We supply handling equipment to builders of small machine tools, who fit it inside their own machines.
They want a small six-axis industrial arm with an air gripper, to load and unload round parts.

1. Volume: 600 a year.
2. Payload: 3 kg at the tool flange, hand included, centred up to 100 mm beyond it. Handling loads the flange with up to 90 N downwards.
3. Reach: 642 mm from the base axis to the wrist centre. Return to a taught point within 0.03 mm.
4. Speed: at least 170 deg/s at the three main axes and 370 deg/s at the wrist axes.
5. Turning range: at least 300 degrees at the base, and one and a half turns at the tool.
6. Power failure: the loaded arm must not sink.
7. Surroundings: coolant splash, 0 to 40 °C. IP65, hand excepted. No cables or hoses outside from base to elbow, where swarf would catch them.
8. Mass: at most 42 kg without hand and pedestal top, for two fitters.
9. Room: below the first joint, 300 mm wide and 370 mm deep, plugs and cable bends included.
10. Tool mounting: ISO 9409-1-31.5-4-M5.
11. Mounting: include a top for the builder's steel column, to be welded on. Any arm must later fit any column by bolting alone.
12. Hand: holds oiled bars of 52 to 55 mm, up to 0.3 kg.
13. Supply: our controller drives six 200 V servo axes and 24 V brakes, through two 14 mm cables with size 10B connectors, 42 poles each. Air is 0.5 MPa in 6 mm tube.
14. Service: position memory lasts a month without power. Any part of it that runs down, and any wearing drive parts, are changed with the arm in place.
15. Cost: aim for 9,500 dollars in parts and assembly, controller excluded.

The maker is an automation builder with machining, sheet-metal, welding and assembly shops, and regular suppliers of castings, forgings, extrusions, plastic and rubber parts, gears, springs, electronics and surface treatment.

**Design reasoning**

**What full stretch asks of the joints**

The second axis stands 95 mm ahead of the first. The upper arm is 245 mm long, and the forearm 270 mm with a 135 mm offset. Reach is 95 + 245 + √(135² + 270²) = 642 mm.

I estimate the moving links at 4.5, 6, 3.5 and 1.5 kg, from upper arm to wrist. Stretched level, their weight puts about 44 N m on J2. The payload, 732 mm out, adds 3 × 9.81 × 0.732 = 22 N m. So J2 holds 66 N m, and about 198 N m at 3 g. J3 holds about 29 N m. J5 holds 29.4 N × 0.185 m = 5.4 N m, plus about 0.6 for the wrist.

**An arm on one side, with the harness round its gears**

A forked upper arm is the obvious stiff choice. But the J2 motor lies on its axis and, with its cover, reaches 118 mm to the right. A second cheek would have to pass outside that, making the joint over 220 mm wide. I put the arm on the left only and let each gear's crossed roller bearing carry it. Their tilting loads are still to be worked out against the maker's limits.

Hollow gears at J2 and J3 would take the harness through the middle, but each then needs a belt, two pulleys and a sliding plate. At half efficiency, against 0.7 for a direct drive, the J2 motor would give 1.3 × 120 × 0.5 = 78 N m instead of 109. So these motors sit directly on their axes, and the harness passes through curved windows beside the gears.

J1 and J4 do have hollow gears, because there the harness must follow the axis. Their motors stand beside it, on belts.

**Gears without backlash, and what each drive gives**

A planetary reducer with 3 arcmin of play would move the wrist 642 × 0.00087 = 0.56 mm. That rules it out against 0.03 mm, so all six joints get strain wave gears.

| Joint | Motor, W | Gear | Belt | Rated / peak, N m |
|---|---|---|---|---|
| J1 | 400 | 80:1 | 24:30 | 63 / 137 |
| J2 | 400 | 120:1 | none | 87 / 217 |
| J3 | 200 | 100:1 | none | 44 / 107 |
| J4 | 100 | 50:1 | 30:39 | 10 / 30 |
| J5 | 50 | 80:1 | 30:24 | 7 / 19 |
| J6 | 50 | 50:1 | none | 5.4 / 16 |

Weight puts no torque on J1. With about 4.7 kg m² stretched out, 137 N m gives 29 rad/s², so full speed takes 0.15 s. J1, J2, J3 and J5 have brakes.

**A wrist that carries its last motor**

Driving J6 from the forearm would need bevel gears through J5, with their backlash. A 350 g motor fits inside the wrist instead. The J5 motor lies across the forearm, 110 mm behind its axis. The wrist turns between two cheeks, on the J5 gear at one side and a 6805 bearing at the other. Two 3 mm spring pins on a 26 mm circle take J6's torque into the flange: 16 / 0.026 = 615 N each.

**Castings where the shape is hollow, sheet where it is flat**

An upper arm milled from solid starts as a block of about 412 × 180 × 49 mm, or 9.8 kg, for a link of 4.5 kg with its gear parts. Die casting needs a costly steel tool for each shape, and these cored boxes do not release from one. At 600 a year I choose sand castings in A356, machined where other pieces fit or pass. Iron would damp better, but changing just 3 kg of castings to iron adds 5 kg and uses up the mass margin.

Cost also settles the smaller pieces. Flat covers and two of the motor plates are laser-cut. One pulley serves the J4 and J5 motors, one stop block serves J2 and J3, and one moulded ABS cover fits both sides of the forearm. Shafts, flanges and pulleys are turned.

**Keeping coolant out**

The covers sit on closed-cell nitrile foam. Shoulder screws or small lands hold it a third squeezed, 1.5 mm to 1 mm, so the fitter's torque does not matter. The forearm covers use 3 mm foam squeezed to 2. Lip seals close the turning joints. At J1 to J3 they run on stainless sleeves, because cast aluminium would wear. At J1, cooling by 20 °C costs 201 × 4.3e-6 × 20 = 0.017 mm of the sleeve's 0.1 mm grip.

**Harness, plugs and cells**

The harness twists in a 22 mm bore at J1 and a 16.5 mm bore at J4. Acetal guides and liners cover the edges it slides on.

The room limit leaves 242 mm behind the base axis. The plugs reach 202 mm. With straight entry, a 14 mm cable bent to five diameters would reach at least 272 mm, so I use side entry.

The six encoders draw 0.3 mA on backup, or 0.22 Ah in a month. Five lithium cells of over 1.5 Ah each, under the shoulder's sloping cover, supply them.

**The hand**

A bought parallel gripper closes with 42 N. Each finger presses with that, so the contact forces add up to at least 2 × 42 = 84 N. At a friction of 0.12 that holds 10.1 N; a 0.3 kg bar at 3 g needs 8.8 N. That takes 37 N per finger, and the gripper may give less than 42 N at the bar, about 50 mm beyond its guide.

**Pedestal, assembly and service**

The top is a 12 mm steel plate with four M8 threads and two 6 mm pins. One pin enters a hole in the foot and the other a slot 7 mm long, which accepts 0.5 mm of error either way. J2's peak torque, over the 150 mm between bolts, loads each by 217 / 0.15 / 2 = 0.7 kN. Overhang and swing add to this, but a class 8.8 M8 bolt bears 21 kN.

Assembly runs upwards: the J1 drive on its deck goes into the base, then shoulder, upper arm, elbow, forearm and wrist. The harness follows, its clips are closed, and the covers go on. The column top and the hand come last.

For service, the J1 belt is reached through the rear window, J4's through the elbow's hatch and J5's under a forearm cover. J4's belt surrounds the harness, which must first be drawn out of the J4 tube. The J1 motor comes out downwards, so that job means lifting the arm.

**Check against the brief**

The changes asked for below are still to be made in the model that follows. Its release waits for them, and for the buyer's answer on service.

- Volume: met by the processes chosen; tooling is mainly for cast, moulded and die-cut pieces.
- Payload: holding met, with 66 of 87 N m at J2, 29 of 44 at J3 and 6.0 of 7 at J5, on estimated masses. At 3 g J5 needs about 18 of its 19 N m peak, and J2 about 198 of its 217: both to be tested.
- Reach: met, 642 mm.
- Repeatability: to be tested. The harness windows cost some stiffness.
- Speed: met, 187 deg/s at the slowest main axis and 412 at the slowest wrist axis.
- Turning range: base met, 340 degrees. The bare flange turns twice. With the hand fitted and J5 at either end, its hoses allow J6 only about half a turn each way: missed there. Hoses and switch lead must be longer, by a length to be tried there; a wider loop may catch in the machine.
- Power failure: missed at J4. Brakes hold J1, J2, J3 and J5, but J4 and J6 have none. At their motors' rated torque, the usual least, they hold 156 N m at J2, 64 at J3 and 10 at J5. With J5 bent square, the payload turns J4 with 5.4 N m against friction alone, so J4 needs a motor with a brake. With a 38 mm brake like J5's, that motor would stand 27 mm out of the elbow's back, 164 mm behind the J3 axis. With J3 at its end of -20 degrees, it would come within 245 × cos 20° - 164 = 66 mm of the J2 axis. The shoulder's slope stands 79 mm from that axis, so the two would collide. A shorter range for J3 alone is no cure: with the arm leaning back and J3 at 0 degrees, 245 - 164 = 81 mm remain, but the slope's cover stands 79 + 3 = 82 mm out. Towards full stretch, with J3 at 27 degrees, the gap shrinks again. To be worked out are a deeper rear cover, two more poles in the brake plugs, and either another place for this motor or limits that bar such angles of J2 and J3 together. A load off the J6 axis may sink too: to be tested.
- IP65 and temperature: to be tested.
- No outside cables from base to elbow: met.
- Mass: met, 37 kg estimated.
- Room: met, 256 mm wide and 330 mm deep over the plugs, whose cables leave downwards.
- Tool mounting, column mounting and supply: met, with four M5 on 31.5 mm, a pin slot for any column, and at most 38 of 42 poles used.
- Hand: bar sizes met, 51 to 58 mm. Grip not shown: the maker must confirm 37 N at the bar, or a larger gripper is needed. The bare fingers suit little heavier work, far below the arm's payload.
- Service: memory and cells met. Belt changes at J1 and J4, round the harness, are to be tested. Missed for J1's gear and its motor with brake: the arm must come off its base or its column. Missed too for the gears of J2 to J4: the arm must be parted at that joint. A cure would mean a new layout: does the buyer accept these jobs with the arm lifted off or parted?
- Cost: not costed; quotes and assembly times must be set against the 9,500 dollars before release. Sand castings, laser-cut sheet, shared pieces and direct drives at J2 and J3 serve it.

Two further weak spots remain. A J1 stop pad absorbs about 9 J, while the stretched arm brings ½ × 4.7 × 4.36² = 45 J at full speed. J1 therefore relies on the controller braking first, and pad and gear need checking after a crash. Should that braking fail, the arm could break past its stop and hit someone, so pad, block and lug must be sized and tested for all 45 J, and for what a motor still turning and driving adds. That may take a wider rim, for which the room limit leaves 22 mm on each side. The pads at J2 and J3, good for 19 J, and the unpadded stops at J4 and J5 need the same sum. The folded arm can also meet itself, so the controller must limit J2, J3 and J5 together. The angles that it must bar are still to be worked out and listed in the arm's papers.

design.py (build123d, millimetres) builds the pieces and their assembly, and ends with product, the parts list, where each made piece names the folder of its shop programs. Its other words: bodies: what moves as one, the first standing still; joins: how the copies of a body hold; joints: a tree, each at 0 in the pose drawn; stops: copies that meet at the end of a range; couples: gears, screws, belts and cables; order: each copy with the way it comes from, and how far; show: about six seconds of the product at work; stands: false if it is held, hung or bolted down; mounted: what a wall, door or bench holds; yearly: how many are made in a year; spec: the ratings, loads, sizes and flows of such a product; drives: what moves each axis; tools: tool points with their payload; harnesses: wires and cables with their ends, holds and runs, cut to length; tolerances: datums, sizes and fits that matter, by piece. Part 1 of 5:

FILE: design.py
"""Six-axis industrial arm, 3 kg payload and 642 mm reach, with a two-finger air gripper.

Each link is drawn about its own joint: +x to the rear, -y to the side of the upper arm, +z up.
"""
import math
from collections import namedtuple
from functools import cache
from itertools import count

from build123d import *


# ---- Axes
J2_AHEAD, J2_HEIGHT, ARM_LENGTH, ELBOW_OFFSET, FOREARM_LENGTH, WRIST_LENGTH = 95, 350, 245, 135, 270, 85
POSE = {"J1": -3, "J2": -83, "J3": 157, "J4": 0, "J5": 0, "J6": 0}
LIMITS = {"J1": (-170, 170), "J2": (-90, 135), "J3": (-20, 171), "J4": (-160, 160), "J5": (-120, 120), "J6": (-360, 360)}

# ---- Shop standards
PITCH = {3: 0.5, 4: 0.7, 5: 0.8, 6: 1, 8: 1.25, 10: 1, 12: 1}  # M10 and M12 are fine threads
CLEARANCE = {3: 3.4, 4: 4.5, 5: 5.5, 6: 6.6, 8: 9}
COUNTERBORE = {3: 6.5, 4: 8, 5: 10, 6: 11}
DRAFT = math.tan(math.radians(1.2))
STOCK, CORE_FILLET = 2, 2.5  # on cast faces that are machined; in cored corners
PLAY, PILOT_PLAY = 0.04, 0.01  # off the diameter of a spigot; of one that centres a gear or its motor, g6 in H7
GRIP, SMALL_GRIP = 0.012, 0.008  # interference of a ball bearing's tight ring; the same on a 6 mm journal
SLIDE, END_PLAY = 0.01, 0.2  # its other ring slides, and has room along the axis
LEAD = 0.5  # lead-in chamfer
GREASE_WAY = 3.3  # from a nipple to its gear's port
SHEET, GASKET, GASKET_GAP = 2, 1.5, 1
SCREW_SHOULDER, SHOULDER_HOLE, LAND = 5.5, 6, {3: 6.4, 4: 8}  # shoulder screws in sheet covers, and lands under the others, hold the foam a third squeezed
ZERO_PIN, ZERO_MARK, ZERO_AT = 5, 2.5, {"J1": 0, "J2": -60, "J3": 170}  # a pin through reamed holes locks these axes, and J4 at 0 with J3; J5 and J6 have paired marks
RING_GROOVE, TERMINAL = (2, 1.15), 0.8  # width and depth for a 1.5 O-ring cord; thickness of a ring terminal
WEAR_SLEEVE, SLEEVE_GRIP = 0.5, 0.1  # wall and interference of the ground stainless tracks under the large lip seals
J1_TUBE_GRIP, J4_TUBE_GRIP = 0.05, 0.04  # interference of the cable tubes

# ---- Stops, just beyond the ranges. At J1 to J3 a steel block is let into one link, and cast lugs of the other meet its pads square on
# The two pads are one moulding, whose neck snaps into a keyhole in the post. Half crushed, one takes 9 J at J1, and 19 J at J2 and J3
Stop = namedtuple("Stop", "wide high post pad")  # the face of post and pads; their thicknesses
RIM_STOP, ARM_STOP = Stop(14, 10, 9, 7), Stop(16, 18, 12, 8)
STOP_SIZE = {"J1": RIM_STOP, "J2": ARM_STOP, "J3": ARM_STOP}
STOP_SUNK, STOP_HOLES, STOP_HEAD, STOP_NECK, STOP_THROAT = 8, [(0, -13), (0, 13)], 5.2, 5, 4
STOP_BEYOND, STOP_LUG, STOP_PLAY = 1, 14, 0.1
STOP_PLACE = {"J1": (117, 180), "J2": (65, 292.5), "J3": (54, 104.5)}  # radius and angle about the axis
J4_STOP_R, J4_STOP_PIN, J4_STOP_OUT, J4_STOP_GROOVE = 49, (5, 16), 5, (6, 4.5)  # a pin in the elbow runs in a groove of the forearm
J5_STOP = 122  # the wrist casting lies against the root of the fork

# ---- Base
PLATE_SIZE, PLATE_THICK = (240, 190), 12
FOOT = [(-114, -89, 5), (6, -140, 270), (130, -90), (130, 90), (6, 140, 270), (-114, 89, 5), (-116, 0)]
FOOT_FRONT, FOOT_PAD, FOOT_THICK, FOOT_PINS, FOOT_PIN = -112, 61, 12, [(-68, -88), (-68, 88)], (6, 20)
FOOT_SLOT = (7, 10)  # length and depth: from below, the second pin's hole is a slot that points at the first, so any arm fits any pedestal
BARREL_R, BASE_WALL, RIM_R, RIM_TOP, RIM_THICK = 95, 8, 128, 234, 16
BOX_BACK, BOX_HALF, BOX_BLEND = 116, 65, 20
BOX_WINDOW = [(-48, 36, 8), (48, 36, 8), (48, 196, 8), (-48, 196, 8)]
PANEL = [(-64, 18, 5), (64, 18, 5), (64, 228, 5), (-64, 228, 5)]
PANEL_THICK, HOOD_BACK = 5, 175
HOOD_ROOT = [(-54, 168, 6), (54, 168, 6), (54, 218, 6), (-54, 218, 6)]
HOOD_TIP = [(-50, 190, 6), (50, 190, 6), (50, 216, 6), (-50, 216, 6)]
BOTTOM_R, BOTTOM_SEAT, BOTTOM_HOLE_R = 99, 6, 86  # the J1 motor drops straight out, with its plate
DECK_R, DECK_SEAT, DECK_TOP, DECK_UNDER = 101, 228, 239, 192

# ---- Shoulder
TABLE_R, TABLE_UNDER, TABLE_TOP, TABLE_FRONT = 107.5, 235, 272, 248
SHOULDER = [(-60, 246, 40), (25, 246, 24), (25, 342, 30), (-58, 425, 12), (-137, 427, 52), (-161, 394, 25), (-161, 303, 20), (-131, 274, 50)]
SHOULDER_LEFT, SHOULDER_RIGHT, SHOULDER_TAPER, SHOULDER_WALL, SHOULDER_FLOOR = -46, 96, 5, 6, 261
COLUMN_AT, COLUMN_R = (25, 24), 70
COLUMN_PADDING = 4  # the wall thickens inward toward the rear, so that the turntable feeds the rim and bosses of cover A
J2_WINDOW, J2_WINDOW_FLOOR, J2_RIBS = (47, 69, -8, 232), -38, (-109, -80, -51)  # the harness sweeps through the window; the ribbed web carries the gear
SLOPE = Plane((-52, COLUMN_AT[1], 419), x_dir=(0, 1, 0), z_dir=(1, 0, 1))
COVER_A = [(69, 0, 10), (-69, 0, 10), (-69, -148, 100), (-31, -205, 54), (31, -205, 54), (69, -148, 100)]
COVER_B_DEPTH = 21
COVER_B_BOSS = 14  # how far its screw bosses reach in from the rim
JOINT_FACE, BELL_MOUTH = -53, -54  # the two sides of the gap at J2 and J3

# ---- Upper arm
J2_BELL_R, J2_FACE_R, J2_FACE = 90, 58, -103
J3_BELL_R, J3_FACE_R, ARM_FACE = 77, 54, -100
ARM_HALF, ARM_BACK, ARM_PARTING, ARM_COVER_END = 52, -60, -64, 217
CHANNEL = [(66, -35, 10), (195, -35, 10), (195, 35, 10), (66, 35, 10)]

# ---- Elbow
ELBOW_FRONT, ELBOW_BACK, ELBOW_HALF, ELBOW_R, ELBOW_WALL, ELBOW_PARTING = -24, 137, 52, 68, 5, -40
COLLAR_HALF, COLLAR_BEVEL = 57, (12, 17)
COLLAR_SWEEP = 73  # the elbow is milled clear of the collar's corners to this radius
ELBOW_HATCH = [(-46, 59, 6), (46, 59, 6), (46, 180, 6), (-46, 180, 6)]
ELBOW_WINDOW = [(-34, 68, 5), (34, 68, 5), (34, 171, 5), (-34, 171, 5)]
ELBOW_CUP_DEPTH = 36
J3_WINDOW, J3_WINDOW_FLOOR, J3_RIBS = (41, 61, -178, 26), -44, (50, 85)

# ---- Forearm and wrist
FOREARM_ROOT = FOREARM_LENGTH + ELBOW_FRONT - 1
FOREARM_SIDE = [(-52, -49, 40), (222, -56, 8), (222, 56, 8), (-52, 49, 40)]
FOREARM_CROWN = [(-35, -32, 22), (180, -44, 8), (180, 44, 8), (-35, 32, 22)]
FOREARM_HALF, FOREARM_WALL, FORK_HALF, FORK_ROOT, COLLAR_FRONT = 45, 5, 34, 57, 223
FORK_BOSS, FORK_BOSS_HALF = 74, 33  # a boss inside each cheek, faced to size from its bore
FOREARM_COVER_DEPTH, FOREARM_COVER_WALL = 22, 2.5
FOREARM_GASKET, FOREARM_GAP, COVER_EAR, EAR_HOLE = 3, 2, 3, 4.6  # shoulder screws seat on the casting, and the covers' ears bear only the foam's push
WRIST_HALF, WRIST_R, WRIST_FRONT, WRIST_COLLAR = 31, 47, 57, (54, -33.5)
CAP_TOP, CAP_HALF = 52, 20
WRIST_CAP = [(-57, 45), (-55, CAP_TOP, 2), (-37, CAP_TOP, 4), (-31, 45)]
NOSE_PLATE, NOSE_R, NOSE_END = 6, 30, 77
NOSE = [(-26, -46, 6), (26, -46, 6), (31, -18, 40), (31, 18, 40), (26, 46, 6), (-26, 46, 6), (-31, 18, 40), (-31, -18, 40)]

# ---- Bought motors, with shaft seals: square, pilot, bolt circle, screw, flange, shaft, shaft length; lengths of winding, brake and encoder; grams
Frame = namedtuple("Frame", "square pilot circle screw flange shaft reach")
Motor = namedtuple("Motor", "name frame winding brake encoder grams")
FRAME_60, FRAME_40 = Frame(60, 50, 70, 5, 7, 14, 30), Frame(40, 30, 46, 4, 5, 8, 25)
MOTORS = {
    "Main": Motor("AC servo motor 200 V 400 W 1.3 Nm with 24 V brake and absolute encoder", FRAME_60, 76, 40, 22, 1900),
    "J3": Motor("AC servo motor 200 V 200 W 0.64 Nm with 24 V brake and absolute encoder", FRAME_60, 54, 40, 22, 1500),
    "J4": Motor("AC servo motor 200 V 100 W 0.32 Nm with absolute encoder", FRAME_40, 62, 0, 20, 560),
    "J5": Motor("AC servo motor 200 V 50 W 0.16 Nm with 24 V brake and absolute encoder", FRAME_40, 46, 38, 20, 650),
    "J6": Motor("AC servo motor 200 V 50 W 0.16 Nm with absolute encoder and flying leads", FRAME_40, 46, 0, 19, 350),
}
KEY, KEY_TOP, KEYWAY_TOP, SHAFT_FLAT = 5, 9, 9.3, 0.5  # DIN 6885 key of the 14 mm shafts; flat of the smaller ones
SOCKET_BACK, SOCKET_SIDE, SOCKET_HIGH = 42, 7, 9  # the motors' sockets: from the rear end, off the middle, above the case

# ---- Bought hat-type strain wave units. The ring carries the flexspline, the hub the circular spline
# Each comes with a sealed output bearing and an O-ring in each mounting face, and the motors sit on liquid gasket
Gear = namedtuple("Gear", "name ratio cup ring_d ring_long ring_circle ring_count hub_d long hub_circle hub_angles screw grams")
TRIPLES = [90 * k + a for k in range(4) for a in (-22.5, 0, 22.5)]
PAIRS = [middle + a for middle in (45, 90, 135, 180, 225, 315) for a in (-11.25, 11.25)]  # the twelve of sixteen places that a driver reaches
GEARS = {
    "J1": Gear("strain wave reducer size 25 80:1, hollow shaft, crossed roller bearing", 80, 63.5, 110, 26, 102, 12, 85, 45, 77, PAIRS, 4, 2100),
    "J2": Gear("strain wave reducer size 25 120:1, Oldham hub, crossed roller bearing", 120, 63.5, 110, 24, 102, 12, 85, 34, 77, TRIPLES, 4, 1310),
    "J3": Gear("strain wave reducer size 20 100:1, Oldham hub, crossed roller bearing", 100, 51, 90, 20, 84, 12, 70, 29, 62, TRIPLES, 3, 810),
    "J4": Gear("strain wave reducer size 17 50:1, hollow shaft, crossed roller bearing", 50, 43, 80, 22, 74, 8, 60, 38, 54, range(0, 360, 30), 3, 1000),
    "J5": Gear("strain wave reducer size 14 80:1, flat, crossed roller bearing", 80, 35.5, 70, 11, 64, 8, 49, 19, 41, range(0, 360, 45), 3, 330),
}
J6_GEAR, J6_RATIO = "strain wave reducer size 14 50:1, cup type, with Oldham hub and output bearing", 50
HOLLOW = {"J1": (38, 29, -10, 45), "J4": (25, 19, 0, 63)}  # input shafts: outside, bore, from, to

# ---- HTD belts: pitch, pitch line offset, groove width, groove depth, tip radius, pulley face, belt width, belt back
Belt = namedtuple("Belt", "pitch offset groove deep tip face wide back")
HTD5, HTD3 = Belt(5, 0.57, 3, 2.2, 0.6, 14, 12, 1.6), Belt(3, 0.38, 2, 1.3, 0.3, 8, 6, 1.2)
J1_TEETH, J4_TEETH, J5_TEETH = (24, 30), (30, 39), (30, 24)  # motor, gear
PULLEY_FLANGE, J1_PULLEY_LONG, J1_GEAR_PULLEY_LONG, MOTOR_PULLEY_LONG = 1, 23, 28, 16
J5_PULLEY_LONG, J5_PULLEY_NOSE = HTD3.face + PULLEY_FLANGE, (15, 6)
SLOT_TRAVEL, J5_SLOT = 1.5, 5  # of a motor plate, each way; width of the milled slots

# ---- J1 drive
J1_RING, J1_CENTRES, J1_BELT, J1_MOTOR_FACE, J1_PLATE = 206, 50, 172, 157, 5
J1_HUB, J1_SEAT_D = J1_RING + GEARS["J1"].long, 86
J1_TUBE, J1_TUBE_END, J1_FLANGE, J1_NECK, J1_NECK_END, J1_SEAL = (24, 22), 160, 7, 25, 19, (202, 207, 3)
LUG_HALF, J1_MARK, J1_LUG_ANGLE, J1_PIN_R = 14, (0, 264), 45, 115
# ---- J2 drive
J2_AT, J2_RING, J2_NOSE, J2_SEAT, J2_MOTOR_FACE, J2_SEAL = (-J2_AHEAD, J2_HEIGHT), -91, -60, -42, -34, (160, 170, 6)
J2_PILOT, J2_FLANGE_D, J2_SEAT_D, J2_FLANGE_ANGLES = 63, 90, 96, (-22.5, 22.5, 157.5, 202.5)  # the wave generator passes the pilot bore
J2_HUB = J2_RING + GEARS["J2"].long
# ---- J3 drive
J3_RING, J3_SEAT, J3_MOTOR_FACE, J3_PILOT, J3_SEAL, J3_FLANGE_D, J3_SEAT_D = -88, -47, -41, 54, (134, 144, 5), 80, 84
J3_HUB = J3_RING + GEARS["J3"].long
# ---- J4 drive
J4_AT, J4_RING, J4_SEAT, J4_BORE, J4_SEAL = (0, ELBOW_OFFSET), -33, 15, 44, (80, 90, 5)
J4_HUB = J4_RING + GEARS["J4"].long
J4_CENTRES, J4_BELT, J4_MOTOR_FACE, MOTOR_PLATE, J4_TUBE, J4_TUBE_END = 44, 24, 44, 4, (18, 16.5), 46
J4_POST_R, J4_POST_ANGLES, J4_POST_THREAD, J4_WALL = 33.5, (45, 135, 218, 322), 7, 222
# ---- J5 drive
J5_RING, J5_CAP, J5_CENTRES, J5_BELT, J5_SEAT = -49, 4, 110, -65, -24
J5_HUB = J5_RING + GEARS["J5"].long
J5_RECESS, J5_OUTER_BEARING, J5_MOTOR_FACE, J5_CIRCLIP = 2.4, -43, J5_BELT + FRAME_40.reach, (7.6, 0.9)  # groove to DIN 471 for an 8 mm shaft
INPUT_BEARING, WRIST_BEARING, WRIST_BEARING_AT = (6, 13, 5), (25, 37, 7), 39
TRUNNION_PILOT, RETAINER_PILOT, SIDE_FLANGE, J5_SEAL, J5_SEAL_AT = 48, 63, 3, (30, 40, 4), 34.5
SPIGOT_LONG, SPIGOT_RING, CORD = 6, 3, 1.5  # trunnion, retainer and J6 housing each carry an O-ring on their spigot
# ---- J6 drive, as distances from the wrist centre
J6_MOTOR_FACE, J6_GEAR_BACK, J6_LEDGE, J6_OUTPUT, J6_GEAR_D, J6_PILOT, J6_SEAL = 27, 36, 63, 72, 50, 55, (40, 50, 5)
J6_FLANGE_R, J6_HUB_R, J6_SET_SCREW, J6_GREASE_WAY, J6_GREASE_SLOT = 27, 7.5, 32.5, 2.5, (3, 1.5)
FLANGE_D, FLANGE_CIRCLE, FLANGE_RECESS, FLANGE_PIN, FLANGE_FLOOR = 40, 31.5, 20, 5, 76  # ISO 9409-1-31.5-4-M5

# ---- Hand, as distances from the wrist centre
ADAPTER_FLANGE, STEM_D, SHANK_D, SHANK_LONG = 6, 20, 12, 22
GRIPPER_BACK, GRIPPER_FRONT, GRIPPER_GUIDE, GRIPPER_HALF = 125, 178, 187, (21, 13)
JAW_OUT, JAW_THICK, JAW_TIP, JAW_STROKE, FINGER_HALF = 21, 8, 208, 5, 9
FINGER = [(-188, 21), (-188, 35, 1), (-248, 42, 2), (-248, 28, 1), (-245, 28), (-235, 34, 14), (-213, 21, 2)]  # the V takes bars of 51 to 58
FINGER_HOLES, FINGER_SEAT, STEM_HOLES = [(-194, 0), (-203, 0)], 29, [(-109, 0), (-119, 0)]
AIR_PORTS = [(-141, -6), (-151, 6)]
VALVE_PAD, VALVE_SEAT, VALVE_HIGH, VALVE_STUBS, VALVE_SOCKET = (126, 206), 58, 18, [(150, 11), (150, 27)], (184, 19)
VALVE_PORTS, VALVE_RING = VALVE_STUBS + [VALVE_SOCKET], (10, 1.5)
VALVE_RING_SEAT = VALVE_RING[0] + 2 * RING_GROOVE[0]
HAND_SOCKET, HAND_SEAT = (142, 20), -56

# ---- Backup cells, on the slope of cover A
CELL_D, CELL_LONG, CELLS = 17, 33, [(17, -83)] + [(-28.5, -83 - 20 * k) for k in range(4)]
HOLDER_SEAT, HOLDER_FLOOR, HOLDER_HOLES, CELL_STOP = -23, 2.5, [(-24, -166), (53, -108)], CELL_LONG / 2 + 1
HOLDER_PLAN = [(-47, -156, 3), (-30, -156, 1), (-30, -171, 4), (-18, -171, 4), (-18, -156, 1), (46.5, -156, 3), (46.5, -114, 1), (58, -114, 4), (58, -102, 4), (46.5, -102, 1),
               (46.5, -70, 3), (-47, -70, 3)]
HOLDER_BOSSES, HOLDER_SEATS = [(-31, -17, -204, -159), (47, 69, -145, -101)], [(-36, -12, -174, -154), (39, 59, -118, -94)]
BOARD_AT, BOARD_SIZE, BOARD_THICK, BOARD_LIFT = (23, -125), (48, 54), 1.6, 3

# ---- Cable holds
CLIP_BORE, FOREARM_CLIP_BORE, CLIP_REACH, CLIP_STRAP, SMALL_CLIP_BORE, SMALL_CLIP_REACH = 12.5, 10, 15, 1.5, 3.2, 9
SHOULDER_CLIP, SHOULDER_CLIP_SEAT, CLIP_SPOT = (-92, 413), 84, 16
ARM_CLIPS, ARM_CLIP_SEAT = [(112, 15), (146, 15)], -75
ELBOW_CLIP, ELBOW_CLIP_SEAT, ELBOW_CLIP_BOSS = (58, 12), 46, 10
FOREARM_CLIP, FOREARM_CLIP_SEAT, CHEEK_CLIPS, J6_PLUGS = (170, -15), 5, [(65, 9), (65, -9)], [(108, 52, 30), (108, 52, -30)]
BRACKET_WIDE, BRACKET_THICK, BRACKET_HOLE, BRACKET_FOOT, BRACKET_LEG, TIE_BACK, TIE_NOTCH = 20, 4, 21, 30, 120, 8, 5
BRACKET_AT, BRACKET_LEAN = (38, 0), 5  # the leg leans in to the J1 axis, and touches the harness only at its tie
BASE_EARTH, ARM_EARTH, FOREARM_EARTH, EARTH_SPOT = (0, 204), (ARM_CLIPS[1][0], 28), (FOREARM_CLIP[0], -28), 12
STAY_HOLES, STAY_THICK, STAY_FACE, STAY_LEG, HAND_CLIP = [(106, 32), (106, 18)], 3, 75, 97, (106, -28)  # the stay holds the hand harness's clamp beside the cover
SWITCH_CLIP = (15.5, -7)  # on the back of the gripper
DRUM_R, DRUM_BORE, DRUM_END, DRUM_MOUTH, DRUM_TIES, DRUM_HOLE = 10, 16, 61.5, (-4.5, 47), (53.5, 59.5), 3  # the J6 leads are tied to the trunnion's end, and coil round it

# ---- Where the harness moves, it slides on greased acetal
GUIDE_COLLAR, GUIDE_FINGER, GUIDE_SLIT, GUIDE_SLITS, GUIDE_MOUTH = (0.8, 8), 11, 3, (0, 60, 120), 4  # a tube's collar: more than its diameter, and length
LINER_WALL, LINER_FLANGE, LINER_LEAN, LINER_BARB, LINER_BARBS, J3_APRON = 2, (2, 3.5), 0.01, 0.5, (-85, 0, 85), 30  # the apron shields the elbow's drum up to this level
GUARD_SEAT, GUARD_WALL, GUARD_ARC, GUARD_EAR = 8, 2.5, 44, 8  # over the gear's seat; thickness; each way; from the ring to a screw


# ---------------------------------------------------------------- Sketch and feature helpers
def polar(r, angle, about=(0, 0)):
    return about[0] + r * math.cos(math.radians(angle)), about[1] + r * math.sin(math.radians(angle))


def bolt_circle(d, count, start=0, about=(0, 0)):
    return [polar(d / 2, start + 360 * k / count, about) for k in range(count)]


def corners(a, b, about=(0, 0)):
    return [(about[0] + i * a, about[1] + j * b) for i, j in ((-1, -1), (1, -1), (1, 1), (-1, 1))]


def oblong(u0, u1, v0, v1, r=0):
    return [(u0, v0, r), (u1, v0, r), (u1, v1, r), (u0, v1, r)]


def chain(bends):
    """A face bounded by arcs (start, middle, end) and single points, joined by straight lines."""
    edges = []
    for here, after in zip(bends, bends[1:] + bends[:1]):
        if len(here) == 3:
            edges.append(Edge.make_three_point_arc(*here))
        if (after[0] - here[-1]).length > 1e-5:
            edges.append(Edge.make_line(here[-1], after[0]))
    return Face(Wire(edges))


def outline(points, grow=0):
    """A polygon through (u, v) or (u, v, corner radius), with all sides moved outward by grow."""
    spots = [Vector(p[0], p[1]) for p in points]
    sense = math.copysign(1, sum(a.cross(b).Z for a, b in zip(spots, spots[1:] + spots[:1])))
    bends = []
    for k, p in enumerate(spots):
        a, b = (p - spots[k - 1]).normalized(), (spots[(k + 1) % len(spots)] - p).normalized()
        turn = math.atan2(a.cross(b).Z, a.dot(b))
        p = p + Vector(a.Y + b.Y, -a.X - b.X) * (sense * grow / (1 + a.dot(b)))
        if len(points[k]) < 3 or not points[k][2]:
            bends.append([p])
            continue
        r = max(points[k][2] + grow * math.copysign(1, turn * sense), 0.5)
        run = r * math.tan(abs(turn) / 2)
        bends.append([p - a * run, p + (b - a).normalized() * (math.hypot(r, run) - r), p + b * run])
    return chain(bends)


def wrap(a, ra, b, rb):
    """Two circles and their outer tangents."""
    way = math.degrees(math.atan2(b[1] - a[1], b[0] - a[0]))
    half = math.degrees(math.acos((ra - rb) / math.dist(a, b)))
    return chain([[Vector(polar(ra, way + t, a)) for t in (half, 180, -half)], [Vector(polar(rb, way + t, b)) for t in (-half, 0, half)]])


def disc(r, at=(0, 0)):
    return Face(Wire.make_circle(r, Plane((*at, 0))))


def kidney(r0, r1, start, end, about=(0, 0)):
    """A curved slot with round ends."""
    mid, half = (r0 + r1) / 2, (r1 - r0) / 2
    arc = lambda r, *angles, at=about: [Vector(polar(r, t, at)) for t in angles]
    return chain([arc(r1, start, (start + end) / 2, end), arc(half, end, end + 90, end + 180, at=polar(mid, end, about)),
                  arc(r0, end, (start + end) / 2, start), arc(half, start + 180, start + 270, start, at=polar(mid, start, about))])


def across(axis, level):
    """The sketch plane across an axis: (y, z) across x, (x, z) across y, (x, y) across z; or one parallel to a given plane."""
    if isinstance(axis, Plane):
        return axis.offset(level)
    return {"x": Plane.YZ.offset(level), "y": Plane.XZ.offset(-level), "z": Plane.XY.offset(level)}[axis]


def pad(face, axis, start, end, mode=Mode.ADD):
    """Extrudes a face along an axis from one level to another."""
    way = across(axis, end).origin - across(axis, start).origin
    extrude(across(axis, start) * face, amount=way.length, dir=way.normalized(), mode=mode)


def pocket(face, axis, start, end):
    pad(face, axis, start, end, Mode.SUBTRACT)


def blend(axis, sections, mode=Mode.ADD):
    """Lofts straight from each (level, face) to the next."""
    loft([across(axis, level) * face for level, face in sections], ruled=True, mode=mode)


def turned(profile, axis="z", about=(0, 0), mode=Mode.ADD):
    """Revolves (radius, level) or (radius, level, corner radius) about an axis."""
    base = across(axis, 0)
    origin, way = base.from_local_coords(about), across(axis, 1).origin - base.origin
    revolve(Plane(origin, base.x_dir, base.x_dir.cross(way)) * outline(profile), Axis(origin, way), mode=mode)


def bored(axis, mouth, steps, about=(0, 0)):
    """Cuts a stepped bore inward from the level mouth: (diameter, level of its floor), each step with a lead-in."""
    way = math.copysign(1, steps[0][1] - mouth)
    profile = [(0, mouth)]
    for d, floor in steps:
        profile += [(d / 2 + LEAD, mouth), (d / 2, mouth + way * LEAD), (d / 2, floor)]
        mouth = floor
    turned(profile + [(0, mouth)], axis, about, Mode.SUBTRACT)


def chamfered(profile):
    """A turning profile in which each corner (radius, level, size) is broken at 45 degrees."""
    points = []
    for k, p in enumerate(profile):
        for q in (profile[k - 1], profile[(k + 1) % len(profile)]) if len(p) > 2 else ():
            share = p[2] / math.dist(p[:2], q[:2])
            points.append((p[0] + (q[0] - p[0]) * share, p[1] + (q[1] - p[1]) * share))
        points += [p] if len(p) == 2 else []
    return points


def on(face, level, points):
    """Places on a face ("+x", "-y", ... or a plane), each with its z pointing out of the face."""
    plane = across(face if isinstance(face, Plane) else face[1], level)
    out = plane.z_dir if isinstance(face, Plane) else Vector(*(float(face[0] + "1") * (face[1] == c) for c in "xyz"))
    return [Plane(plane.from_local_coords(tuple(p[:2])), plane.x_dir, out).location for p in points]


def sink(places, profile):
    cutter = Solid.revolve(Plane.XZ * outline(profile), 360, Axis.Z)
    with Locations(*places):
        add(cutter, mode=Mode.SUBTRACT)


def drilled(places, d, depth, blind=False):
    sink(places, [(0, 0), (d / 2, 0), (d / 2, -depth), (0, -depth - blind * d / 2 * math.tan(math.radians(20)))])


def tapped(places, size, depth):
    """Blind threads, drilled two pitches deeper."""
    core, floor = (size - PITCH[size]) / 2, depth + 2 * PITCH[size]
    sink(places, [(0, 0), (size / 2, 0), (size / 2, -depth), (core, -depth), (core, -floor), (0, -floor - core * math.tan(math.radians(20)))])


def counterbored(places, size, sunk, depth):
    head, shank = COUNTERBORE[size] / 2, CLEARANCE[size] / 2
    sink(places, [(0, 0), (head, 0), (head, -sunk), (shank, -sunk), (shank, -depth), (0, -depth)])


def less(face, points, r):
    """A face without the bosses that stand in it."""
    return face.cut(*[disc(r, p) for p in points]).faces().sort_by(SortBy.AREA)[-1]


def ring_groove(pilot, shoulder):
    """The groove for the O-ring on a spigot that reaches down from its shoulder: diameter of the floor, from, to."""
    middle, (wide, deep) = shoulder - SPIGOT_RING, RING_GROOVE
    return pilot - 2 * deep, middle - wide / 2, middle + wide / 2


def grooved(floor, start, end):
    turned(oblong(floor / 2, floor / 2 + 2, start, end), mode=Mode.SUBTRACT)


def trim(axis, level, side):
    """Faces the part off: takes away all that lies on that side (1 or -1) of a level."""
    pocket(outline(oblong(-500, 500, -500, 500)), axis, level, level + 60 * side)


# ---------------------------------------------------------------- Hole patterns
def ring_holes(joint, about=(0, 0)):
    gear = GEARS[joint]
    return bolt_circle(gear.ring_circle, gear.ring_count, 180 / gear.ring_count, about)


def hub_holes(joint, about=(0, 0), angles=None):
    return [polar(GEARS[joint].hub_circle / 2, a, about) for a in angles or GEARS[joint].hub_angles]


def stop_place(joint):
    """Where a stop block lies in the sketches across its axis; its x points away from the axis."""
    r, angle = STOP_PLACE[joint]
    return Pos(*polar(r, angle, J2_AT if joint == "J2" else (0, 0))) * Rot(0, 0, angle)


def stop_foot(stop, play=0):
    return wrap(STOP_HOLES[0], (stop.wide - play) / 2, STOP_HOLES[1], (stop.wide - play) / 2)


def stop_seat(joint, play=0):
    return stop_place(joint) * stop_foot(STOP_SIZE[joint], play)


def stop_meeting(joint):
    """How far a block swings each way from the middle of its range, and how far a pad's face then lies ahead of it."""
    (low, high), stop = LIMITS[joint], STOP_SIZE[joint]
    return (high - low) / 2 + STOP_BEYOND, stop.post / 2 + stop.pad


def stop_holes(joint):
    return [tuple((stop_place(joint) * Pos(*p)).position)[:2] for p in STOP_HOLES]


def guard_holes(joint):
    bell = BELLS[joint]
    return [polar(GEARS[joint].ring_d / 2 + GUARD_EAR, bell.toward + side * bell.ears, bell.at) for side in (-1, 1)]


def harness_window(joint, grow=0):
    r0, r1, start, end = BELLS[joint].window
    return kidney(r0 - grow, r1 + grow, start, end, J2_AT if joint == "J2" else (0, 0))


def mill_window(joint, floor):
    """The window, with a rebate for its liner's flange."""
    (wide, deep), nose = LINER_FLANGE, BELLS[joint].nose
    pocket(harness_window(joint), "y", nose, floor)
    pocket(harness_window(joint, wide), "y", nose, nose + deep)


def motor_holes(frame, about=(0, 0)):
    return bolt_circle(frame.circle, 4, 45, about)


J3_AT, J1_MOTOR_AT, J4_MOTOR_AT, J5_MOTOR_AT = (ARM_LENGTH, 0), (-J1_CENTRES, 0), (0, ELBOW_OFFSET - J4_CENTRES), (J5_CENTRES, 0)
Bell = namedtuple("Bell", "at toward ring rim ears window nose seat")  # toward the arm's channel; levels of the ring's seat and of its top or screw heads
BELLS = {"J2": Bell((0, 0), 0, J2_RING, J2_RING + GEARS["J2"].ring_long, 25, J2_WINDOW, J2_NOSE, J2_SEAT),
         "J3": Bell(J3_AT, 180, J3_RING, J3_RING + GEARS["J3"].ring_long + GEARS["J3"].screw, 36, J3_WINDOW, J3_HUB, J3_SEAT)}
FOOT_HOLES, FOOT_SEATS, FOOT_SEAT_D = corners(100, 75), corners(100, 116), 100  # bolt seats cut from the side, under the rim
FOOT_THREADS = [(86, -92), (86, 92)]  # for the transport brackets
RIM_PINS = [polar(J1_PIN_R, side * (J1_LUG_ANGLE + ZERO_AT["J1"])) for side in (1, -1)]
RIM_THREADS = [polar(J1_PIN_R, a) for a in (90, 135, 225, 270)]  # for bolts that narrow the range of J1
BOTTOM_HOLES = bolt_circle(185, 6, 30)
DECK_HOLES, DECK_SUNK, DECK_RING = bolt_circle(186, 8, 22.5), 6.5, (194, 1.5)  # the O-ring lies outside the screws
J1_POSTS = [polar(62, a) for a in (60, 120, 240, 300)]
TUBE_HOLES, (J1_NIPPLE, J1_DRAIN), J1_PULLEY_HOLES = bolt_circle(58, 2), bolt_circle(58, 2, 90), bolt_circle(33.5, 4, 45)
PANEL_HOLES = [(y, z) for y in (-57, 57) for z in (27, 92, 157)] + [(-57, 222), (57, 222)]
PANEL_FACE, PANEL_THREAD = BOX_BACK + GASKET_GAP + PANEL_THICK, 8.5
SOCKET_FACE = PANEL_FACE + 6  # a plinth keeps the sockets' threads blind
SOCKETS, UNIONS = [(-27, 117), (27, 117)], [(-34, 56), (-12, 56)]
SOCKET_FLANGE, SOCKET_CUT, SOCKET_HOLES = (21.5, 46.5), (17.5, 32.5), corners(16, 41.5)  # bulkhead housing size 10B: flange 93 x 43, cut-out 65 x 35, M4 on 83 x 32
COVER_A_HOLES = [(0, -6.5)] + [(side * u, v) for u, v in ((62, -22), (62, -130), (31, -187)) for side in (-1, 1)]
COVER_B_HOLES = [(-116, 419), (-154, 345), (-95, 268), (2, 254), (-8, 365)]
ARM_COVER_HOLES = [(62 + 37 * k, z) for k in range(5) for z in (-43, 43)]
ARM_COVER_SEAT, RING_SUNK = ARM_FACE + SHEET + GASKET_GAP, 4.5
J2_FLANGE_HOLES = hub_holes("J2", angles=J2_FLANGE_ANGLES)
J2_HUB_HOLES = [p for p in hub_holes("J2") if p not in J2_FLANGE_HOLES]
J2_DOWELS, J3_DOWELS, RING_DOWEL = bolt_circle(GEARS["J2"].ring_circle, 2, 90), bolt_circle(GEARS["J3"].ring_circle, 2, 90, J3_AT), (3, 16)
SPRING_PIN_WALL, SPRING_PIN_SLIT = 0.6, 0.3  # the gears' dowels are spring pins to ISO 8752, so that the pilots alone centre; their slits face along the circle
ARM_PORTS = [(J2_FACE, (-11, 0), (32, 0)), (ARM_FACE, (ARM_LENGTH - 8, 0), (ARM_LENGTH + 24, 0))]  # face, grease nipple, drain
DRAIN_SUNK, ARM_MARKS = 5, [bolt_circle(26, 2, 90, (x + 3, 0)) for x in (0, ARM_LENGTH)]
ARM_J3_PIN, ARM_J2_PIN, ARM_THREAD = (195, 72), (76, -64), (183, 58)  # two zeroing holes, and a thread for the transport bracket
ARM_LUGS = [((211, 52), ARM_J3_PIN, -67), ((56, -52), ARM_J2_PIN, -74), ((194, 49), ARM_THREAD, -72),
            ((200, 52), (189, 65), -66), (polar(72, 118), polar(84, 118), -79)]  # root, tip, face; the last two are a web and a pad
J1_PIN = polar(J1_PIN_R, J1_LUG_ANGLE)
J2_PIN = tuple(Vector(J2_AT) + Vector(ARM_J2_PIN).rotate(Axis.Z, 90 + ZERO_AT["J2"]))[:2]
J4_PIN = tuple((Vector(ARM_J3_PIN) - Vector(J3_AT)).rotate(Axis.Z, 180 - ZERO_AT["J3"]) + Vector(FOREARM_LENGTH, -ELBOW_OFFSET))[:2]
CUP_HOLES = bolt_circle(122, 4, 50)
HATCH_HOLES = [(y, z) for y in (-40, 40) for z in (66, 120, 173)]
J4_MARK, COLLAR_MARK = (ELBOW_FRONT + 8, ELBOW_OFFSET), (FOREARM_ROOT - 10, 0)
J4_NIPPLE, J4_DRAIN, J4_DRAIN_DEEP, J4_SEAT_D = (1, ELBOW_OFFSET + 7), (1, -7), (8, 31), 75
J4_POSTS = [polar(J4_POST_R, a, J4_AT) for a in J4_POST_ANGLES]
J4_STOP_AT = polar(J4_STOP_R, 90, J4_AT)
FOREARM_COVER_HOLES = [(-46, 0), (96, -45.5), (96, 45.5), (205, -49), (205, 49)]
FORK_HOLE, FORK_HOLE_FLOOR = (84, 16), -43
CHEEK_MARK, WRIST_MARK, J6_MARK = (0, FORK_HALF + 3), (0, WRIST_HALF - 4), (0, 27.2)  # on top; that of J6 is in line with the flange's pin
FOREARM_WINDOW = oblong(87, 207, -38, 38, 9)
J5_PLATE_HOLES, (J5_NIPPLE, J5_DRAIN) = corners(20, 28, J5_MOTOR_AT), bolt_circle(35, 2, 90)
RETAINER_HOLES, TRUNNION_HOLES = bolt_circle(71, 4, 45), bolt_circle(55, 4, 45)
VALVE_HOLES = [(135, 9), (169, 29)]
NOSE_HOLES, NOSE_SUNK, J6_PORT, NIPPLE_SEAT = corners(19, 39), 3, (0, 68), 9
J6_GEAR_HOLES, J6_GEAR_SUNK, J6_OUTPUT_HOLES = bolt_circle(44, 4, 15), 3.3, bolt_circle(14, 6)
J6_DOWELS, J6_DOWEL = bolt_circle(26, 2), (3, 10)  # they carry the torque from the gear into the tool flange
J6_GREASE_ANGLES = (180, 90)  # in from the nipple, and out to the drain
J6_GREASE_HOLES = [polar(22, a) for a in J6_GREASE_ANGLES]
FLANGE_HOLES, FLANGE_PIN_AT = bolt_circle(FLANGE_CIRCLE, 4, 45), polar(FLANGE_CIRCLE / 2, 90)


# ---------------------------------------------------------------- Base
@cache
def base_body():
    with BuildPart() as body:
        under, over = RIM_TOP - RIM_THICK, STOCK + 130 * DRAFT
        pad(outline(FOOT), "z", -10, 20)
        pocket(outline([(-130, 30), (130, 30), (130, FOOT_THICK), (0, FOOT_THICK + 3), (-130, FOOT_THICK)]), "x", -150, 150)
        turned([(0, 5), (BARREL_R + 12, 5), (BARREL_R + 12, 10), (BARREL_R, 12, 10), (BARREL_R, under - 2, 10), (RIM_R, under, 3), (RIM_R, 250), (0, 250)])
        flank = [(140, BOX_HALF, 0), (70.5, BOX_HALF, BOX_BLEND), (*polar(BARREL_R - 1, 52), 0)]
        pad(outline(flank + [(x, -y, r) for x, y, r in flank[::-1]]), "z", 5, 250)
        pad(outline([(-130, -STOCK), (0, -over), (130, -STOCK), (130, RIM_TOP + STOCK), (-130, RIM_TOP + STOCK)]), "x", -150, 150, Mode.INTERSECT)
        pocket(outline([(BOX_BACK + STOCK - 1, -130), (150, -130), (150, 130), (BOX_BACK + STOCK - 1, 130), (BOX_BACK + over - 1, 0)]), "z", -20, 260)
    return body.part


@cache
def base_room():
    with BuildPart() as room:
        r, half = BARREL_R - BASE_WALL, BOX_HALF - BASE_WALL
        pad(outline(oblong(-half, half, 20, 206, 8)), "x", 40, BOX_BACK - 13)
        fillet(room.edges().group_by(Axis.X)[-1], 2 * CORE_FILLET)
        turned([(0, -12), (BOTTOM_R - 2, -12), (BOTTOM_R - 2, BOTTOM_SEAT - STOCK), (BOTTOM_HOLE_R, BOTTOM_SEAT - STOCK), (BOTTOM_HOLE_R, 16), (r, 19), (r, 208), (r - 2, 216),
                (r - 2, DECK_SEAT + STOCK), (DECK_R - 3, DECK_SEAT + STOCK), (DECK_R - 3, 246), (0, 246)])
        pad(outline(BOX_WINDOW), "x", 90, BOX_BACK + 12)
    return room.part


def foot_pad(side):
    """The cut that leaves a reference edge at one end of the foot's front."""
    return wrap((FOOT_FRONT - 8, side * (FOOT_PAD + 6)), 8, (FOOT_FRONT - 8, side * 110), 8)


def foot_slot():
    (x, y), r = FOOT_PINS[1], FOOT_PIN[0] / 2
    run = FOOT_SLOT[0] / 2 - r
    return wrap((x, y - run), r, (x, y + run), r)


def make_base():
    with BuildPart() as part:
        add(base_body())
        add(base_room(), mode=Mode.SUBTRACT)
        for axis, level, side in (("z", 0, -1), ("z", RIM_TOP, 1), ("x", BOX_BACK, 1)):
            trim(axis, level, side)
        for side in (-1, 1):
            pocket(foot_pad(side), "z", 0, FOOT_THICK + 4)
        bored("z", RIM_TOP, [(2 * DECK_R, DECK_SEAT)])
        bored("z", 0, [(2 * BOTTOM_R + 2, BOTTOM_SEAT)])
        drilled(on("+z", FOOT_THICK + 6, FOOT_SEATS), FOOT_SEAT_D, 6)
        drilled(on("-z", 0, FOOT_HOLES), CLEARANCE[8], FOOT_THICK)
        drilled(on("-z", 0, FOOT_PINS), FOOT_PIN[0], FOOT_THICK + 3)
        pocket(foot_slot(), "z", 0, FOOT_SLOT[1])
        drilled(on("-z", 0, FOOT_THREADS), 8, FOOT_THICK)
        tapped(on("-z", BOTTOM_SEAT, BOTTOM_HOLES), 4, 7)
        tapped(on("+z", DECK_SEAT, DECK_HOLES), 5, 9)
        pocket(stop_seat("J1"), "z", RIM_TOP - STOP_SUNK, RIM_TOP)
        drilled(on("+z", RIM_TOP - STOP_SUNK, stop_holes("J1")), 5, 10)
        drilled(on("+z", RIM_TOP, RIM_PINS), ZERO_PIN, 10, blind=True)
        tapped(on("+z", RIM_TOP, RIM_THREADS), 8, 10)
        tapped(on("+x", BOX_BACK, PANEL_HOLES + [BASE_EARTH]), 4, PANEL_THREAD)
    return part.part


def flat_piece(face, thick, holes=(), d=0):
    """A sheet piece or gasket, lying on z = 0."""
    with BuildPart() as part:
        pad(face, "z", 0, thick)
        drilled(on("+z", thick, holes), d, thick)
    return part.part


def gasket(outer, inner, holes, d=SHOULDER_HOLE, thick=GASKET):
    return flat_piece((outer - less(inner, holes, 6.5)).face(), thick, holes, d)


def make_pedestal_plate():
    long, wide = PLATE_SIZE
    with BuildPart() as part:
        pad(outline(oblong(-long / 2, long / 2, -wide / 2, wide / 2, 3)), "z", 0, PLATE_THICK)
        drilled(on("+z", PLATE_THICK, FOOT_HOLES), 8, PLATE_THICK)
        drilled(on("+z", PLATE_THICK, FOOT_PINS), FOOT_PIN[0], PLATE_THICK)
    return part.part


def make_bottom_cover():
    return flat_piece(disc(BOTTOM_R), SHEET, BOTTOM_HOLES, SHOULDER_HOLE)


def make_bottom_gasket():
    return gasket(disc(BOTTOM_R), disc(BOTTOM_HOLE_R), BOTTOM_HOLES)


@cache
def connector_cover_casting():
    face = BOX_BACK - STOCK
    with BuildPart() as part:
        blend("x", [(face, outline(PANEL, 0.2)), (PANEL_FACE + 1, outline(PANEL))])
        blend("x", [(PANEL_FACE, socket_seat(1)), (SOCKET_FACE + 1, socket_seat(0.5))])
        blend("x", [(face + 3, outline(HOOD_ROOT)), (HOOD_BACK - 2, outline(HOOD_TIP)), (HOOD_BACK, outline(HOOD_TIP, -2))])
        blend("x", [(face, outline(HOOD_ROOT, -4.5)), (HOOD_BACK - 5, outline(HOOD_TIP, -4.5))], Mode.SUBTRACT)
    return part.part


def socket_seat(grow):
    (y, z), (wide, long) = SOCKETS[1], SOCKET_FLANGE
    return outline(oblong(-y - wide, y + wide, z - long, z + long, 4), grow)


def socket_cut(y, z):
    return outline(oblong(y - SOCKET_CUT[0], y + SOCKET_CUT[0], z - SOCKET_CUT[1], z + SOCKET_CUT[1], 3.5))


def make_connector_cover():
    with BuildPart() as part:
        add(connector_cover_casting())
        trim("x", BOX_BACK + GASKET_GAP, -1)
        for at in PANEL_HOLES:
            pad(disc(LAND[4] / 2, at), "x", BOX_BACK, BOX_BACK + GASKET_GAP)
        pocket(socket_seat(3), "x", SOCKET_FACE, SOCKET_FACE + 2)
        for at in SOCKETS:
            pocket(socket_cut(*at), "x", BOX_BACK, SOCKET_FACE)
            tapped(on("+x", SOCKET_FACE, [(at[0] + y, at[1] + z) for y, z in SOCKET_HOLES]), 4, 6.5)
        drilled(on("+x", PANEL_FACE + 30, PANEL_HOLES), 10, 30)
        drilled(on("+x", PANEL_FACE, PANEL_HOLES), CLEARANCE[4], PANEL_THICK + GASKET_GAP)
        drilled(on("+x", PANEL_FACE + 2, UNIONS), 18, 2)
        drilled(on("+x", PANEL_FACE, UNIONS), 12, PANEL_THICK)
    return part.part


def make_connector_gasket():
    return gasket(outline(PANEL), outline(oblong(-50, 50, 32, 214, 5)), PANEL_HOLES, LAND[4] + 0.4)


def deck_profile():
    ring, fit, track = GEARS["J1"].ring_d / 2, DECK_R - 2 * PLAY, J1_SEAL[0] / 2 - WEAR_SLEEVE
    return chamfered([(30, DECK_UNDER), (70, DECK_UNDER, 1), (70, DECK_SEAT), (fit, DECK_SEAT, LEAD), (fit, RIM_TOP), (track, RIM_TOP), (track, DECK_TOP, LEAD),
                      (ring, DECK_TOP, 1), (ring, J1_RING), (30, J1_RING)])


def make_j1_deck():
    with BuildPart() as part:
        turned(deck_profile())
        r, (wide, deep) = sum(DECK_RING) / 2, RING_GROOVE
        turned(oblong(r - wide / 2, r + wide / 2, DECK_SEAT, DECK_SEAT + deep), mode=Mode.SUBTRACT)
        counterbored(on("+z", DECK_TOP, DECK_HOLES), 5, DECK_SUNK, DECK_TOP - DECK_SEAT)
        drilled(on("-z", DECK_UNDER, ring_holes("J1")), 4, J1_RING - DECK_UNDER)
        tapped(on("-z", DECK_UNDER, J1_POSTS), 5, 14)
    return part.part


def turned_piece(profile):
    with BuildPart() as part:
        turned(profile)
    return part.part

def stop_block(stop):
    """The foot lies flush in a pocket, which takes the blow; the screws only keep it from tipping."""
    with BuildPart() as part:
        pad(stop_foot(stop, STOP_PLAY), "z", -STOP_SUNK, stop.high)
        for side in (-1, 1):
            pocket(outline(oblong(-stop.wide, stop.wide, 0, stop.high)), "y", side * stop.post / 2, side * 30)
        counterbored(on("+z", 0, STOP_HOLES), 5, STOP_HEAD, STOP_SUNK)
        drilled(on("+y", stop.post / 2, [(0, stop.high / 2)]), STOP_NECK, stop.post)
        pocket(outline(oblong(-STOP_THROAT / 2, STOP_THROAT / 2, stop.high / 2, stop.high)), "y", -stop.post, stop.post)
    return part.part


def stop_pad(stop):
    with BuildPart() as part:
        for side in (-1, 1):
            pad(outline(oblong(-stop.wide / 2, stop.wide / 2, 0, stop.high, 2)), "y", side * stop.post / 2, side * (stop.post / 2 + stop.pad))
        pad(disc(STOP_NECK / 2, (0, stop.high / 2)), "y", -stop.post / 2, stop.post / 2)
    return part.part


def make_stop_block():
    return stop_block(RIM_STOP)


def make_stop_pad():
    return stop_pad(RIM_STOP)


def make_arm_stop_block():
    return stop_block(ARM_STOP)


def make_arm_stop_pad():
    return stop_pad(ARM_STOP)


def sleeve_profile(outside, bore, long, collar=0):
    """A tube; with a collar of this diameter, it takes a cable guide at z = 0."""
    start = [(collar / 2, 0, 0.2), (collar / 2, GUIDE_COLLAR[1]), (outside / 2, GUIDE_COLLAR[1])] if collar else [(outside / 2, 0, 0.2)]
    return chamfered([(bore / 2, 0, 0.3), *start, (outside / 2, long, 0.2), (bore / 2, long, 0.3)])


J1_TUBE_PROFILE = sleeve_profile(J1_TUBE[0] + J1_TUBE_GRIP, J1_TUBE[1], SHOULDER_FLOOR + J1_FLANGE - 2 - J1_TUBE_END)  # pressed in
J4_TUBE_PROFILE = sleeve_profile(J4_TUBE[0] + J4_TUBE_GRIP, J4_TUBE[1], FOREARM_LENGTH + J4_TUBE_END - J4_WALL - 2, J4_TUBE[0] + GUIDE_COLLAR[0])  # pressed in


def make_j1_cable_tube():
    return turned_piece(J1_TUBE_PROFILE)


def make_j4_cable_tube():
    return turned_piece(J4_TUBE_PROFILE)


def cable_guide_profile(neck, bore):
    """Over a tube's free end, which lies on z = 0; the harness bends away over its rounded mouth."""
    bead, throat, finger, r, top = neck / 2 + 0.05, bore / 2 - 0.75, neck / 2 + 2, neck / 2 + 3.5, GUIDE_MOUTH + 1
    return [(throat, 0), (bead, 0), (bead, 1.5 - GUIDE_FINGER), (bead + 0.6, -GUIDE_FINGER), (finger, -GUIDE_FINGER), (finger, 0), (r, 0), (r, top), (throat, top, GUIDE_MOUTH)]


def guide_recess(neck):
    """Diameter, from, to."""
    return neck + GUIDE_COLLAR[0] + PLAY, -GUIDE_COLLAR[1] - 0.1, 0


def cable_guide(neck, bore):
    """The beads of its six fingers snap in behind the tube's collar."""
    with BuildPart() as part:
        turned(cable_guide_profile(neck, bore))
        d, start, end = guide_recess(neck)
        pocket(disc(d / 2), "z", start, end)
        for angle in GUIDE_SLITS:
            pocket(Rot(0, 0, angle) * outline(oblong(-neck, neck, -GUIDE_SLIT / 2, GUIDE_SLIT / 2)), "z", -GUIDE_FINGER, 0)
    return part.part


def make_j1_cable_guide():
    return cable_guide(J1_NECK, J1_TUBE[1])


def make_j4_cable_guide():
    return cable_guide(*J4_TUBE)


J1_NECK_GROOVE = (J1_NECK, J1_FLANGE + 0.5, J1_NECK_END - GUIDE_COLLAR[1])


def tube_flange_profile():
    (seat, bore), fit, collar = (d / 2 for d in J1_TUBE), (FRAME_60.pilot - PLAY) / 2, (J1_NECK + GUIDE_COLLAR[0]) / 2
    return chamfered([(seat, -9, LEAD), (fit, -9, LEAD), (fit, 0), (34, 0), (34, J1_FLANGE, LEAD), (collar, J1_FLANGE), (collar, J1_NECK_END, 0.2), (bore, J1_NECK_END, 0.3),
                      (bore, J1_FLANGE - 2), (seat, J1_FLANGE - 2)])


def make_j1_tube_flange():
    with BuildPart() as part:
        turned(tube_flange_profile())
        grooved(*J1_NECK_GROOVE)
        drilled(on("+z", J1_FLANGE, TUBE_HOLES), CLEARANCE[4], J1_FLANGE)
        drilled(on("+z", J1_FLANGE, [J1_NIPPLE, J1_DRAIN]), 6, J1_FLANGE)
    return part.part


def slots(points, wide, way, thick):
    """Slots in which a motor plate slides to tension its belt."""
    for p in points:
        pocket(wrap(polar(SLOT_TRAVEL, way, p), wide / 2, polar(-SLOT_TRAVEL, way, p), wide / 2), "z", 0, thick)


def make_j1_motor_plate():
    with BuildPart() as part:
        half = [(46, 65, 8), (-40, 65, 8), (-80, 29, 5)]
        pad(outline(half + [(x, -y, r) for x, y, r in half[::-1]]), "z", 0, J1_PLATE)
        drilled(on("+z", J1_PLATE, [J1_MOTOR_AT]), FRAME_60.pilot + 0.3, J1_PLATE)
        gap = J1_TUBE[0] / 2 + 3  # open to one side, so that the plate comes off the harness
        pocket(wrap((0, 0), gap, (0, 70), gap), "z", 0, J1_PLATE)
        drilled(on("+z", J1_PLATE, motor_holes(FRAME_60, J1_MOTOR_AT)), 5, J1_PLATE)
        drilled(on("+z", J1_PLATE, [BRACKET_AT]), 4, J1_PLATE)
        slots(J1_POSTS, CLEARANCE[5], 0, J1_PLATE)
    return part.part


def make_j4_motor_plate():
    with BuildPart() as part:
        low, top = J4_MOTOR_AT[1] - 22, ELBOW_OFFSET + 33
        half = [(22, low, 4), (33, ELBOW_OFFSET - 27, 8), (30, top, 5)]
        pad(outline(half + [(-y, z, r) for y, z, r in half[::-1]]), "z", 0, MOTOR_PLATE)
        drilled(on("+z", MOTOR_PLATE, [J4_MOTOR_AT]), FRAME_40.pilot + 0.3, MOTOR_PLATE)
        drilled(on("+z", MOTOR_PLATE, [J4_AT]), J4_TUBE[0] + 10, MOTOR_PLATE)
        pocket(outline(oblong(-7, 7, ELBOW_OFFSET, top)), "z", 0, MOTOR_PLATE)  # the plate comes off the harness
        drilled(on("+z", MOTOR_PLATE, motor_holes(FRAME_40, J4_MOTOR_AT)), 4, MOTOR_PLATE)
        slots(J4_POSTS, CLEARANCE[3], 90, MOTOR_PLATE)
    return part.part


def j5_plate_faces():
    """The plate, and the boss that sets the motor back into the forearm."""
    half = FRAME_40.square / 2
    return outline(oblong(J5_CENTRES - 28, J5_CENTRES + 28, -34, 34, 5)), outline(oblong(J5_CENTRES - half, J5_CENTRES + half, -half, half, 3))


def make_j5_motor_plate():
    with BuildPart() as part:
        (plate, boss), seat = j5_plate_faces(), -FOREARM_HALF - J5_MOTOR_FACE
        pad(plate, "z", 0, MOTOR_PLATE)
        pad(boss, "z", seat, 0)
        bored("z", seat, [(FRAME_40.pilot, MOTOR_PLATE)], J5_MOTOR_AT)
        drilled(on("+z", MOTOR_PLATE, motor_holes(FRAME_40, J5_MOTOR_AT)), 4, MOTOR_PLATE - seat)
        slots(J5_PLATE_HOLES, J5_SLOT, 0, MOTOR_PLATE)
    return part.part


BRACKET_HEEL = Pos(-BRACKET_HOLE, 0, 0) * Rot(0, -BRACKET_LEAN, 0)  # its z runs along the leg


def make_cable_bracket():
    """An angle about its screw; the harness is tied to the leg, between two notches."""
    with BuildPart() as part:
        heel, toe, half, leg, t = (-BRACKET_HOLE, 0), BRACKET_FOOT - BRACKET_HOLE, BRACKET_WIDE / 2, BRACKET_LEG, BRACKET_THICK
        tip, throat = polar(leg, 90 + BRACKET_LEAN, heel), t * math.tan(math.radians(90 - BRACKET_LEAN) / 2) - BRACKET_HOLE
        pad(outline([(toe, 0), (toe, t), (throat, t, t), polar(t, BRACKET_LEAN, tip), tip, (*heel, 2 * t)]), "y", -half, half)
        fillet(part.edges().filter_by(BRACKET_HEEL.x_axis).group_by(Axis.Z)[-1], 2)
        drilled([BRACKET_HEEL * p for p in on("-x", 0, [(-half, leg - TIE_BACK), (half, leg - TIE_BACK)])], TIE_NOTCH, t)
        drilled(on("+z", t, [(0, 0)]), CLEARANCE[4], t)
    return part.part


# ---------------------------------------------------------------- Pulleys. The two of a belt have their flanges on opposite sides
Pulley = namedtuple("Pulley", "belt teeth hub long bores set_screw nose", defaults=[None])  # bores: (diameter, to); set screw: (size, level); nose: a hub on the open side
PULLEYS = {
    "J1 motor": Pulley(HTD5, J1_TEETH[0], 30, J1_PULLEY_LONG, [(FRAME_60.shaft, J1_PULLEY_LONG)], (4, 19)),
    "J1 gear": Pulley(HTD5, J1_TEETH[1], 46, J1_GEAR_PULLEY_LONG, [(J1_TUBE[0] + 1.5, J1_RING + HOLLOW["J1"][2] - J1_BELT), (HOLLOW["J1"][0], J1_GEAR_PULLEY_LONG)], None),
    "Wrist motor": Pulley(HTD3, J4_TEETH[0], 20, MOTOR_PULLEY_LONG, [(FRAME_40.shaft, MOTOR_PULLEY_LONG)], (3, 12.5)),
    "J4 gear": Pulley(HTD3, J4_TEETH[1], 35, MOTOR_PULLEY_LONG, [(21, 2), (HOLLOW["J4"][0], MOTOR_PULLEY_LONG)], (3, 12.5)),
    "J5 gear": Pulley(HTD3, J5_TEETH[1], 0, J5_PULLEY_LONG, [(INPUT_BEARING[0], J5_PULLEY_LONG)], (3, -3), J5_PULLEY_NOSE),
}


def tip_radius(belt, teeth):
    return teeth * belt.pitch / math.tau - belt.offset


def pulley_profile(p):
    r, face = tip_radius(p.belt, p.teeth), p.belt.face
    outside = [(r, 0, 0.3), (r, face), (r + 2, face), (r + 2, face + PULLEY_FLANGE)] + [(p.hub / 2, face + PULLEY_FLANGE), (p.hub / 2, p.long)] * bool(p.hub)
    step = [(d / 2, p.bores[0][1]) for d, _ in p.bores[::-1]] if len(p.bores) > 1 else []
    bore = p.bores[0][0] / 2
    start = [(bore, -p.nose[1]), (p.nose[0] / 2, -p.nose[1], 0.3), (p.nose[0] / 2, 0)] if p.nose else [(bore, 0)]
    return chamfered([*start, *outside, (p.bores[-1][0] / 2, p.long, 0.3), *step])


def groove_centres(belt, r):
    """Centres of an HTD groove's round root, and of the tip radius on its +y side."""
    root, reach = r - belt.deep + belt.groove / 2, belt.groove / 2 + belt.tip
    x = (root ** 2 + (r - belt.tip) ** 2 - reach ** 2) / (2 * root)
    return Vector(root, 0), Vector(x, math.sqrt((r - belt.tip) ** 2 - x ** 2))


def htd_groove(belt, r):
    root, tip = groove_centres(belt, r)
    out, down = tip.normalized(), (root - tip).normalized()
    flank = [tip + way * belt.tip for way in (out, (out + down).normalized(), down)]
    other = [Vector(p.X, -p.Y) for p in flank[::-1]]
    return chain([flank, [flank[-1], Vector(r - belt.deep, 0), other[0]], other, [other[-1] * 1.1], [flank[0] * 1.1]])


def pulley(p):
    with BuildPart() as part:
        turned(pulley_profile(p))
        r = tip_radius(p.belt, p.teeth)
        groove = Solid.extrude(htd_groove(p.belt, r), (0, 0, p.belt.face))
        with PolarLocations(0, p.teeth):
            add(groove, mode=Mode.SUBTRACT)
        if p.bores[0][0] == FRAME_60.shaft:
            pocket(outline(oblong(0, KEYWAY_TOP, -KEY / 2, KEY / 2)), "z", 0, p.long)
        if p.set_screw:
            size, level = p.set_screw
            drilled(on("+x", r + 1, [(0, level)]), size, r + 1)
        else:
            drilled(on("-z", 0, J1_PULLEY_HOLES), CLEARANCE[3], p.bores[0][1])
    return part.part


def make_j1_motor_pulley():
    return pulley(PULLEYS["J1 motor"])


def make_j1_gear_pulley():
    return pulley(PULLEYS["J1 gear"])


def make_wrist_motor_pulley():
    return pulley(PULLEYS["Wrist motor"])


def make_j4_gear_pulley():
    return pulley(PULLEYS["J4 gear"])
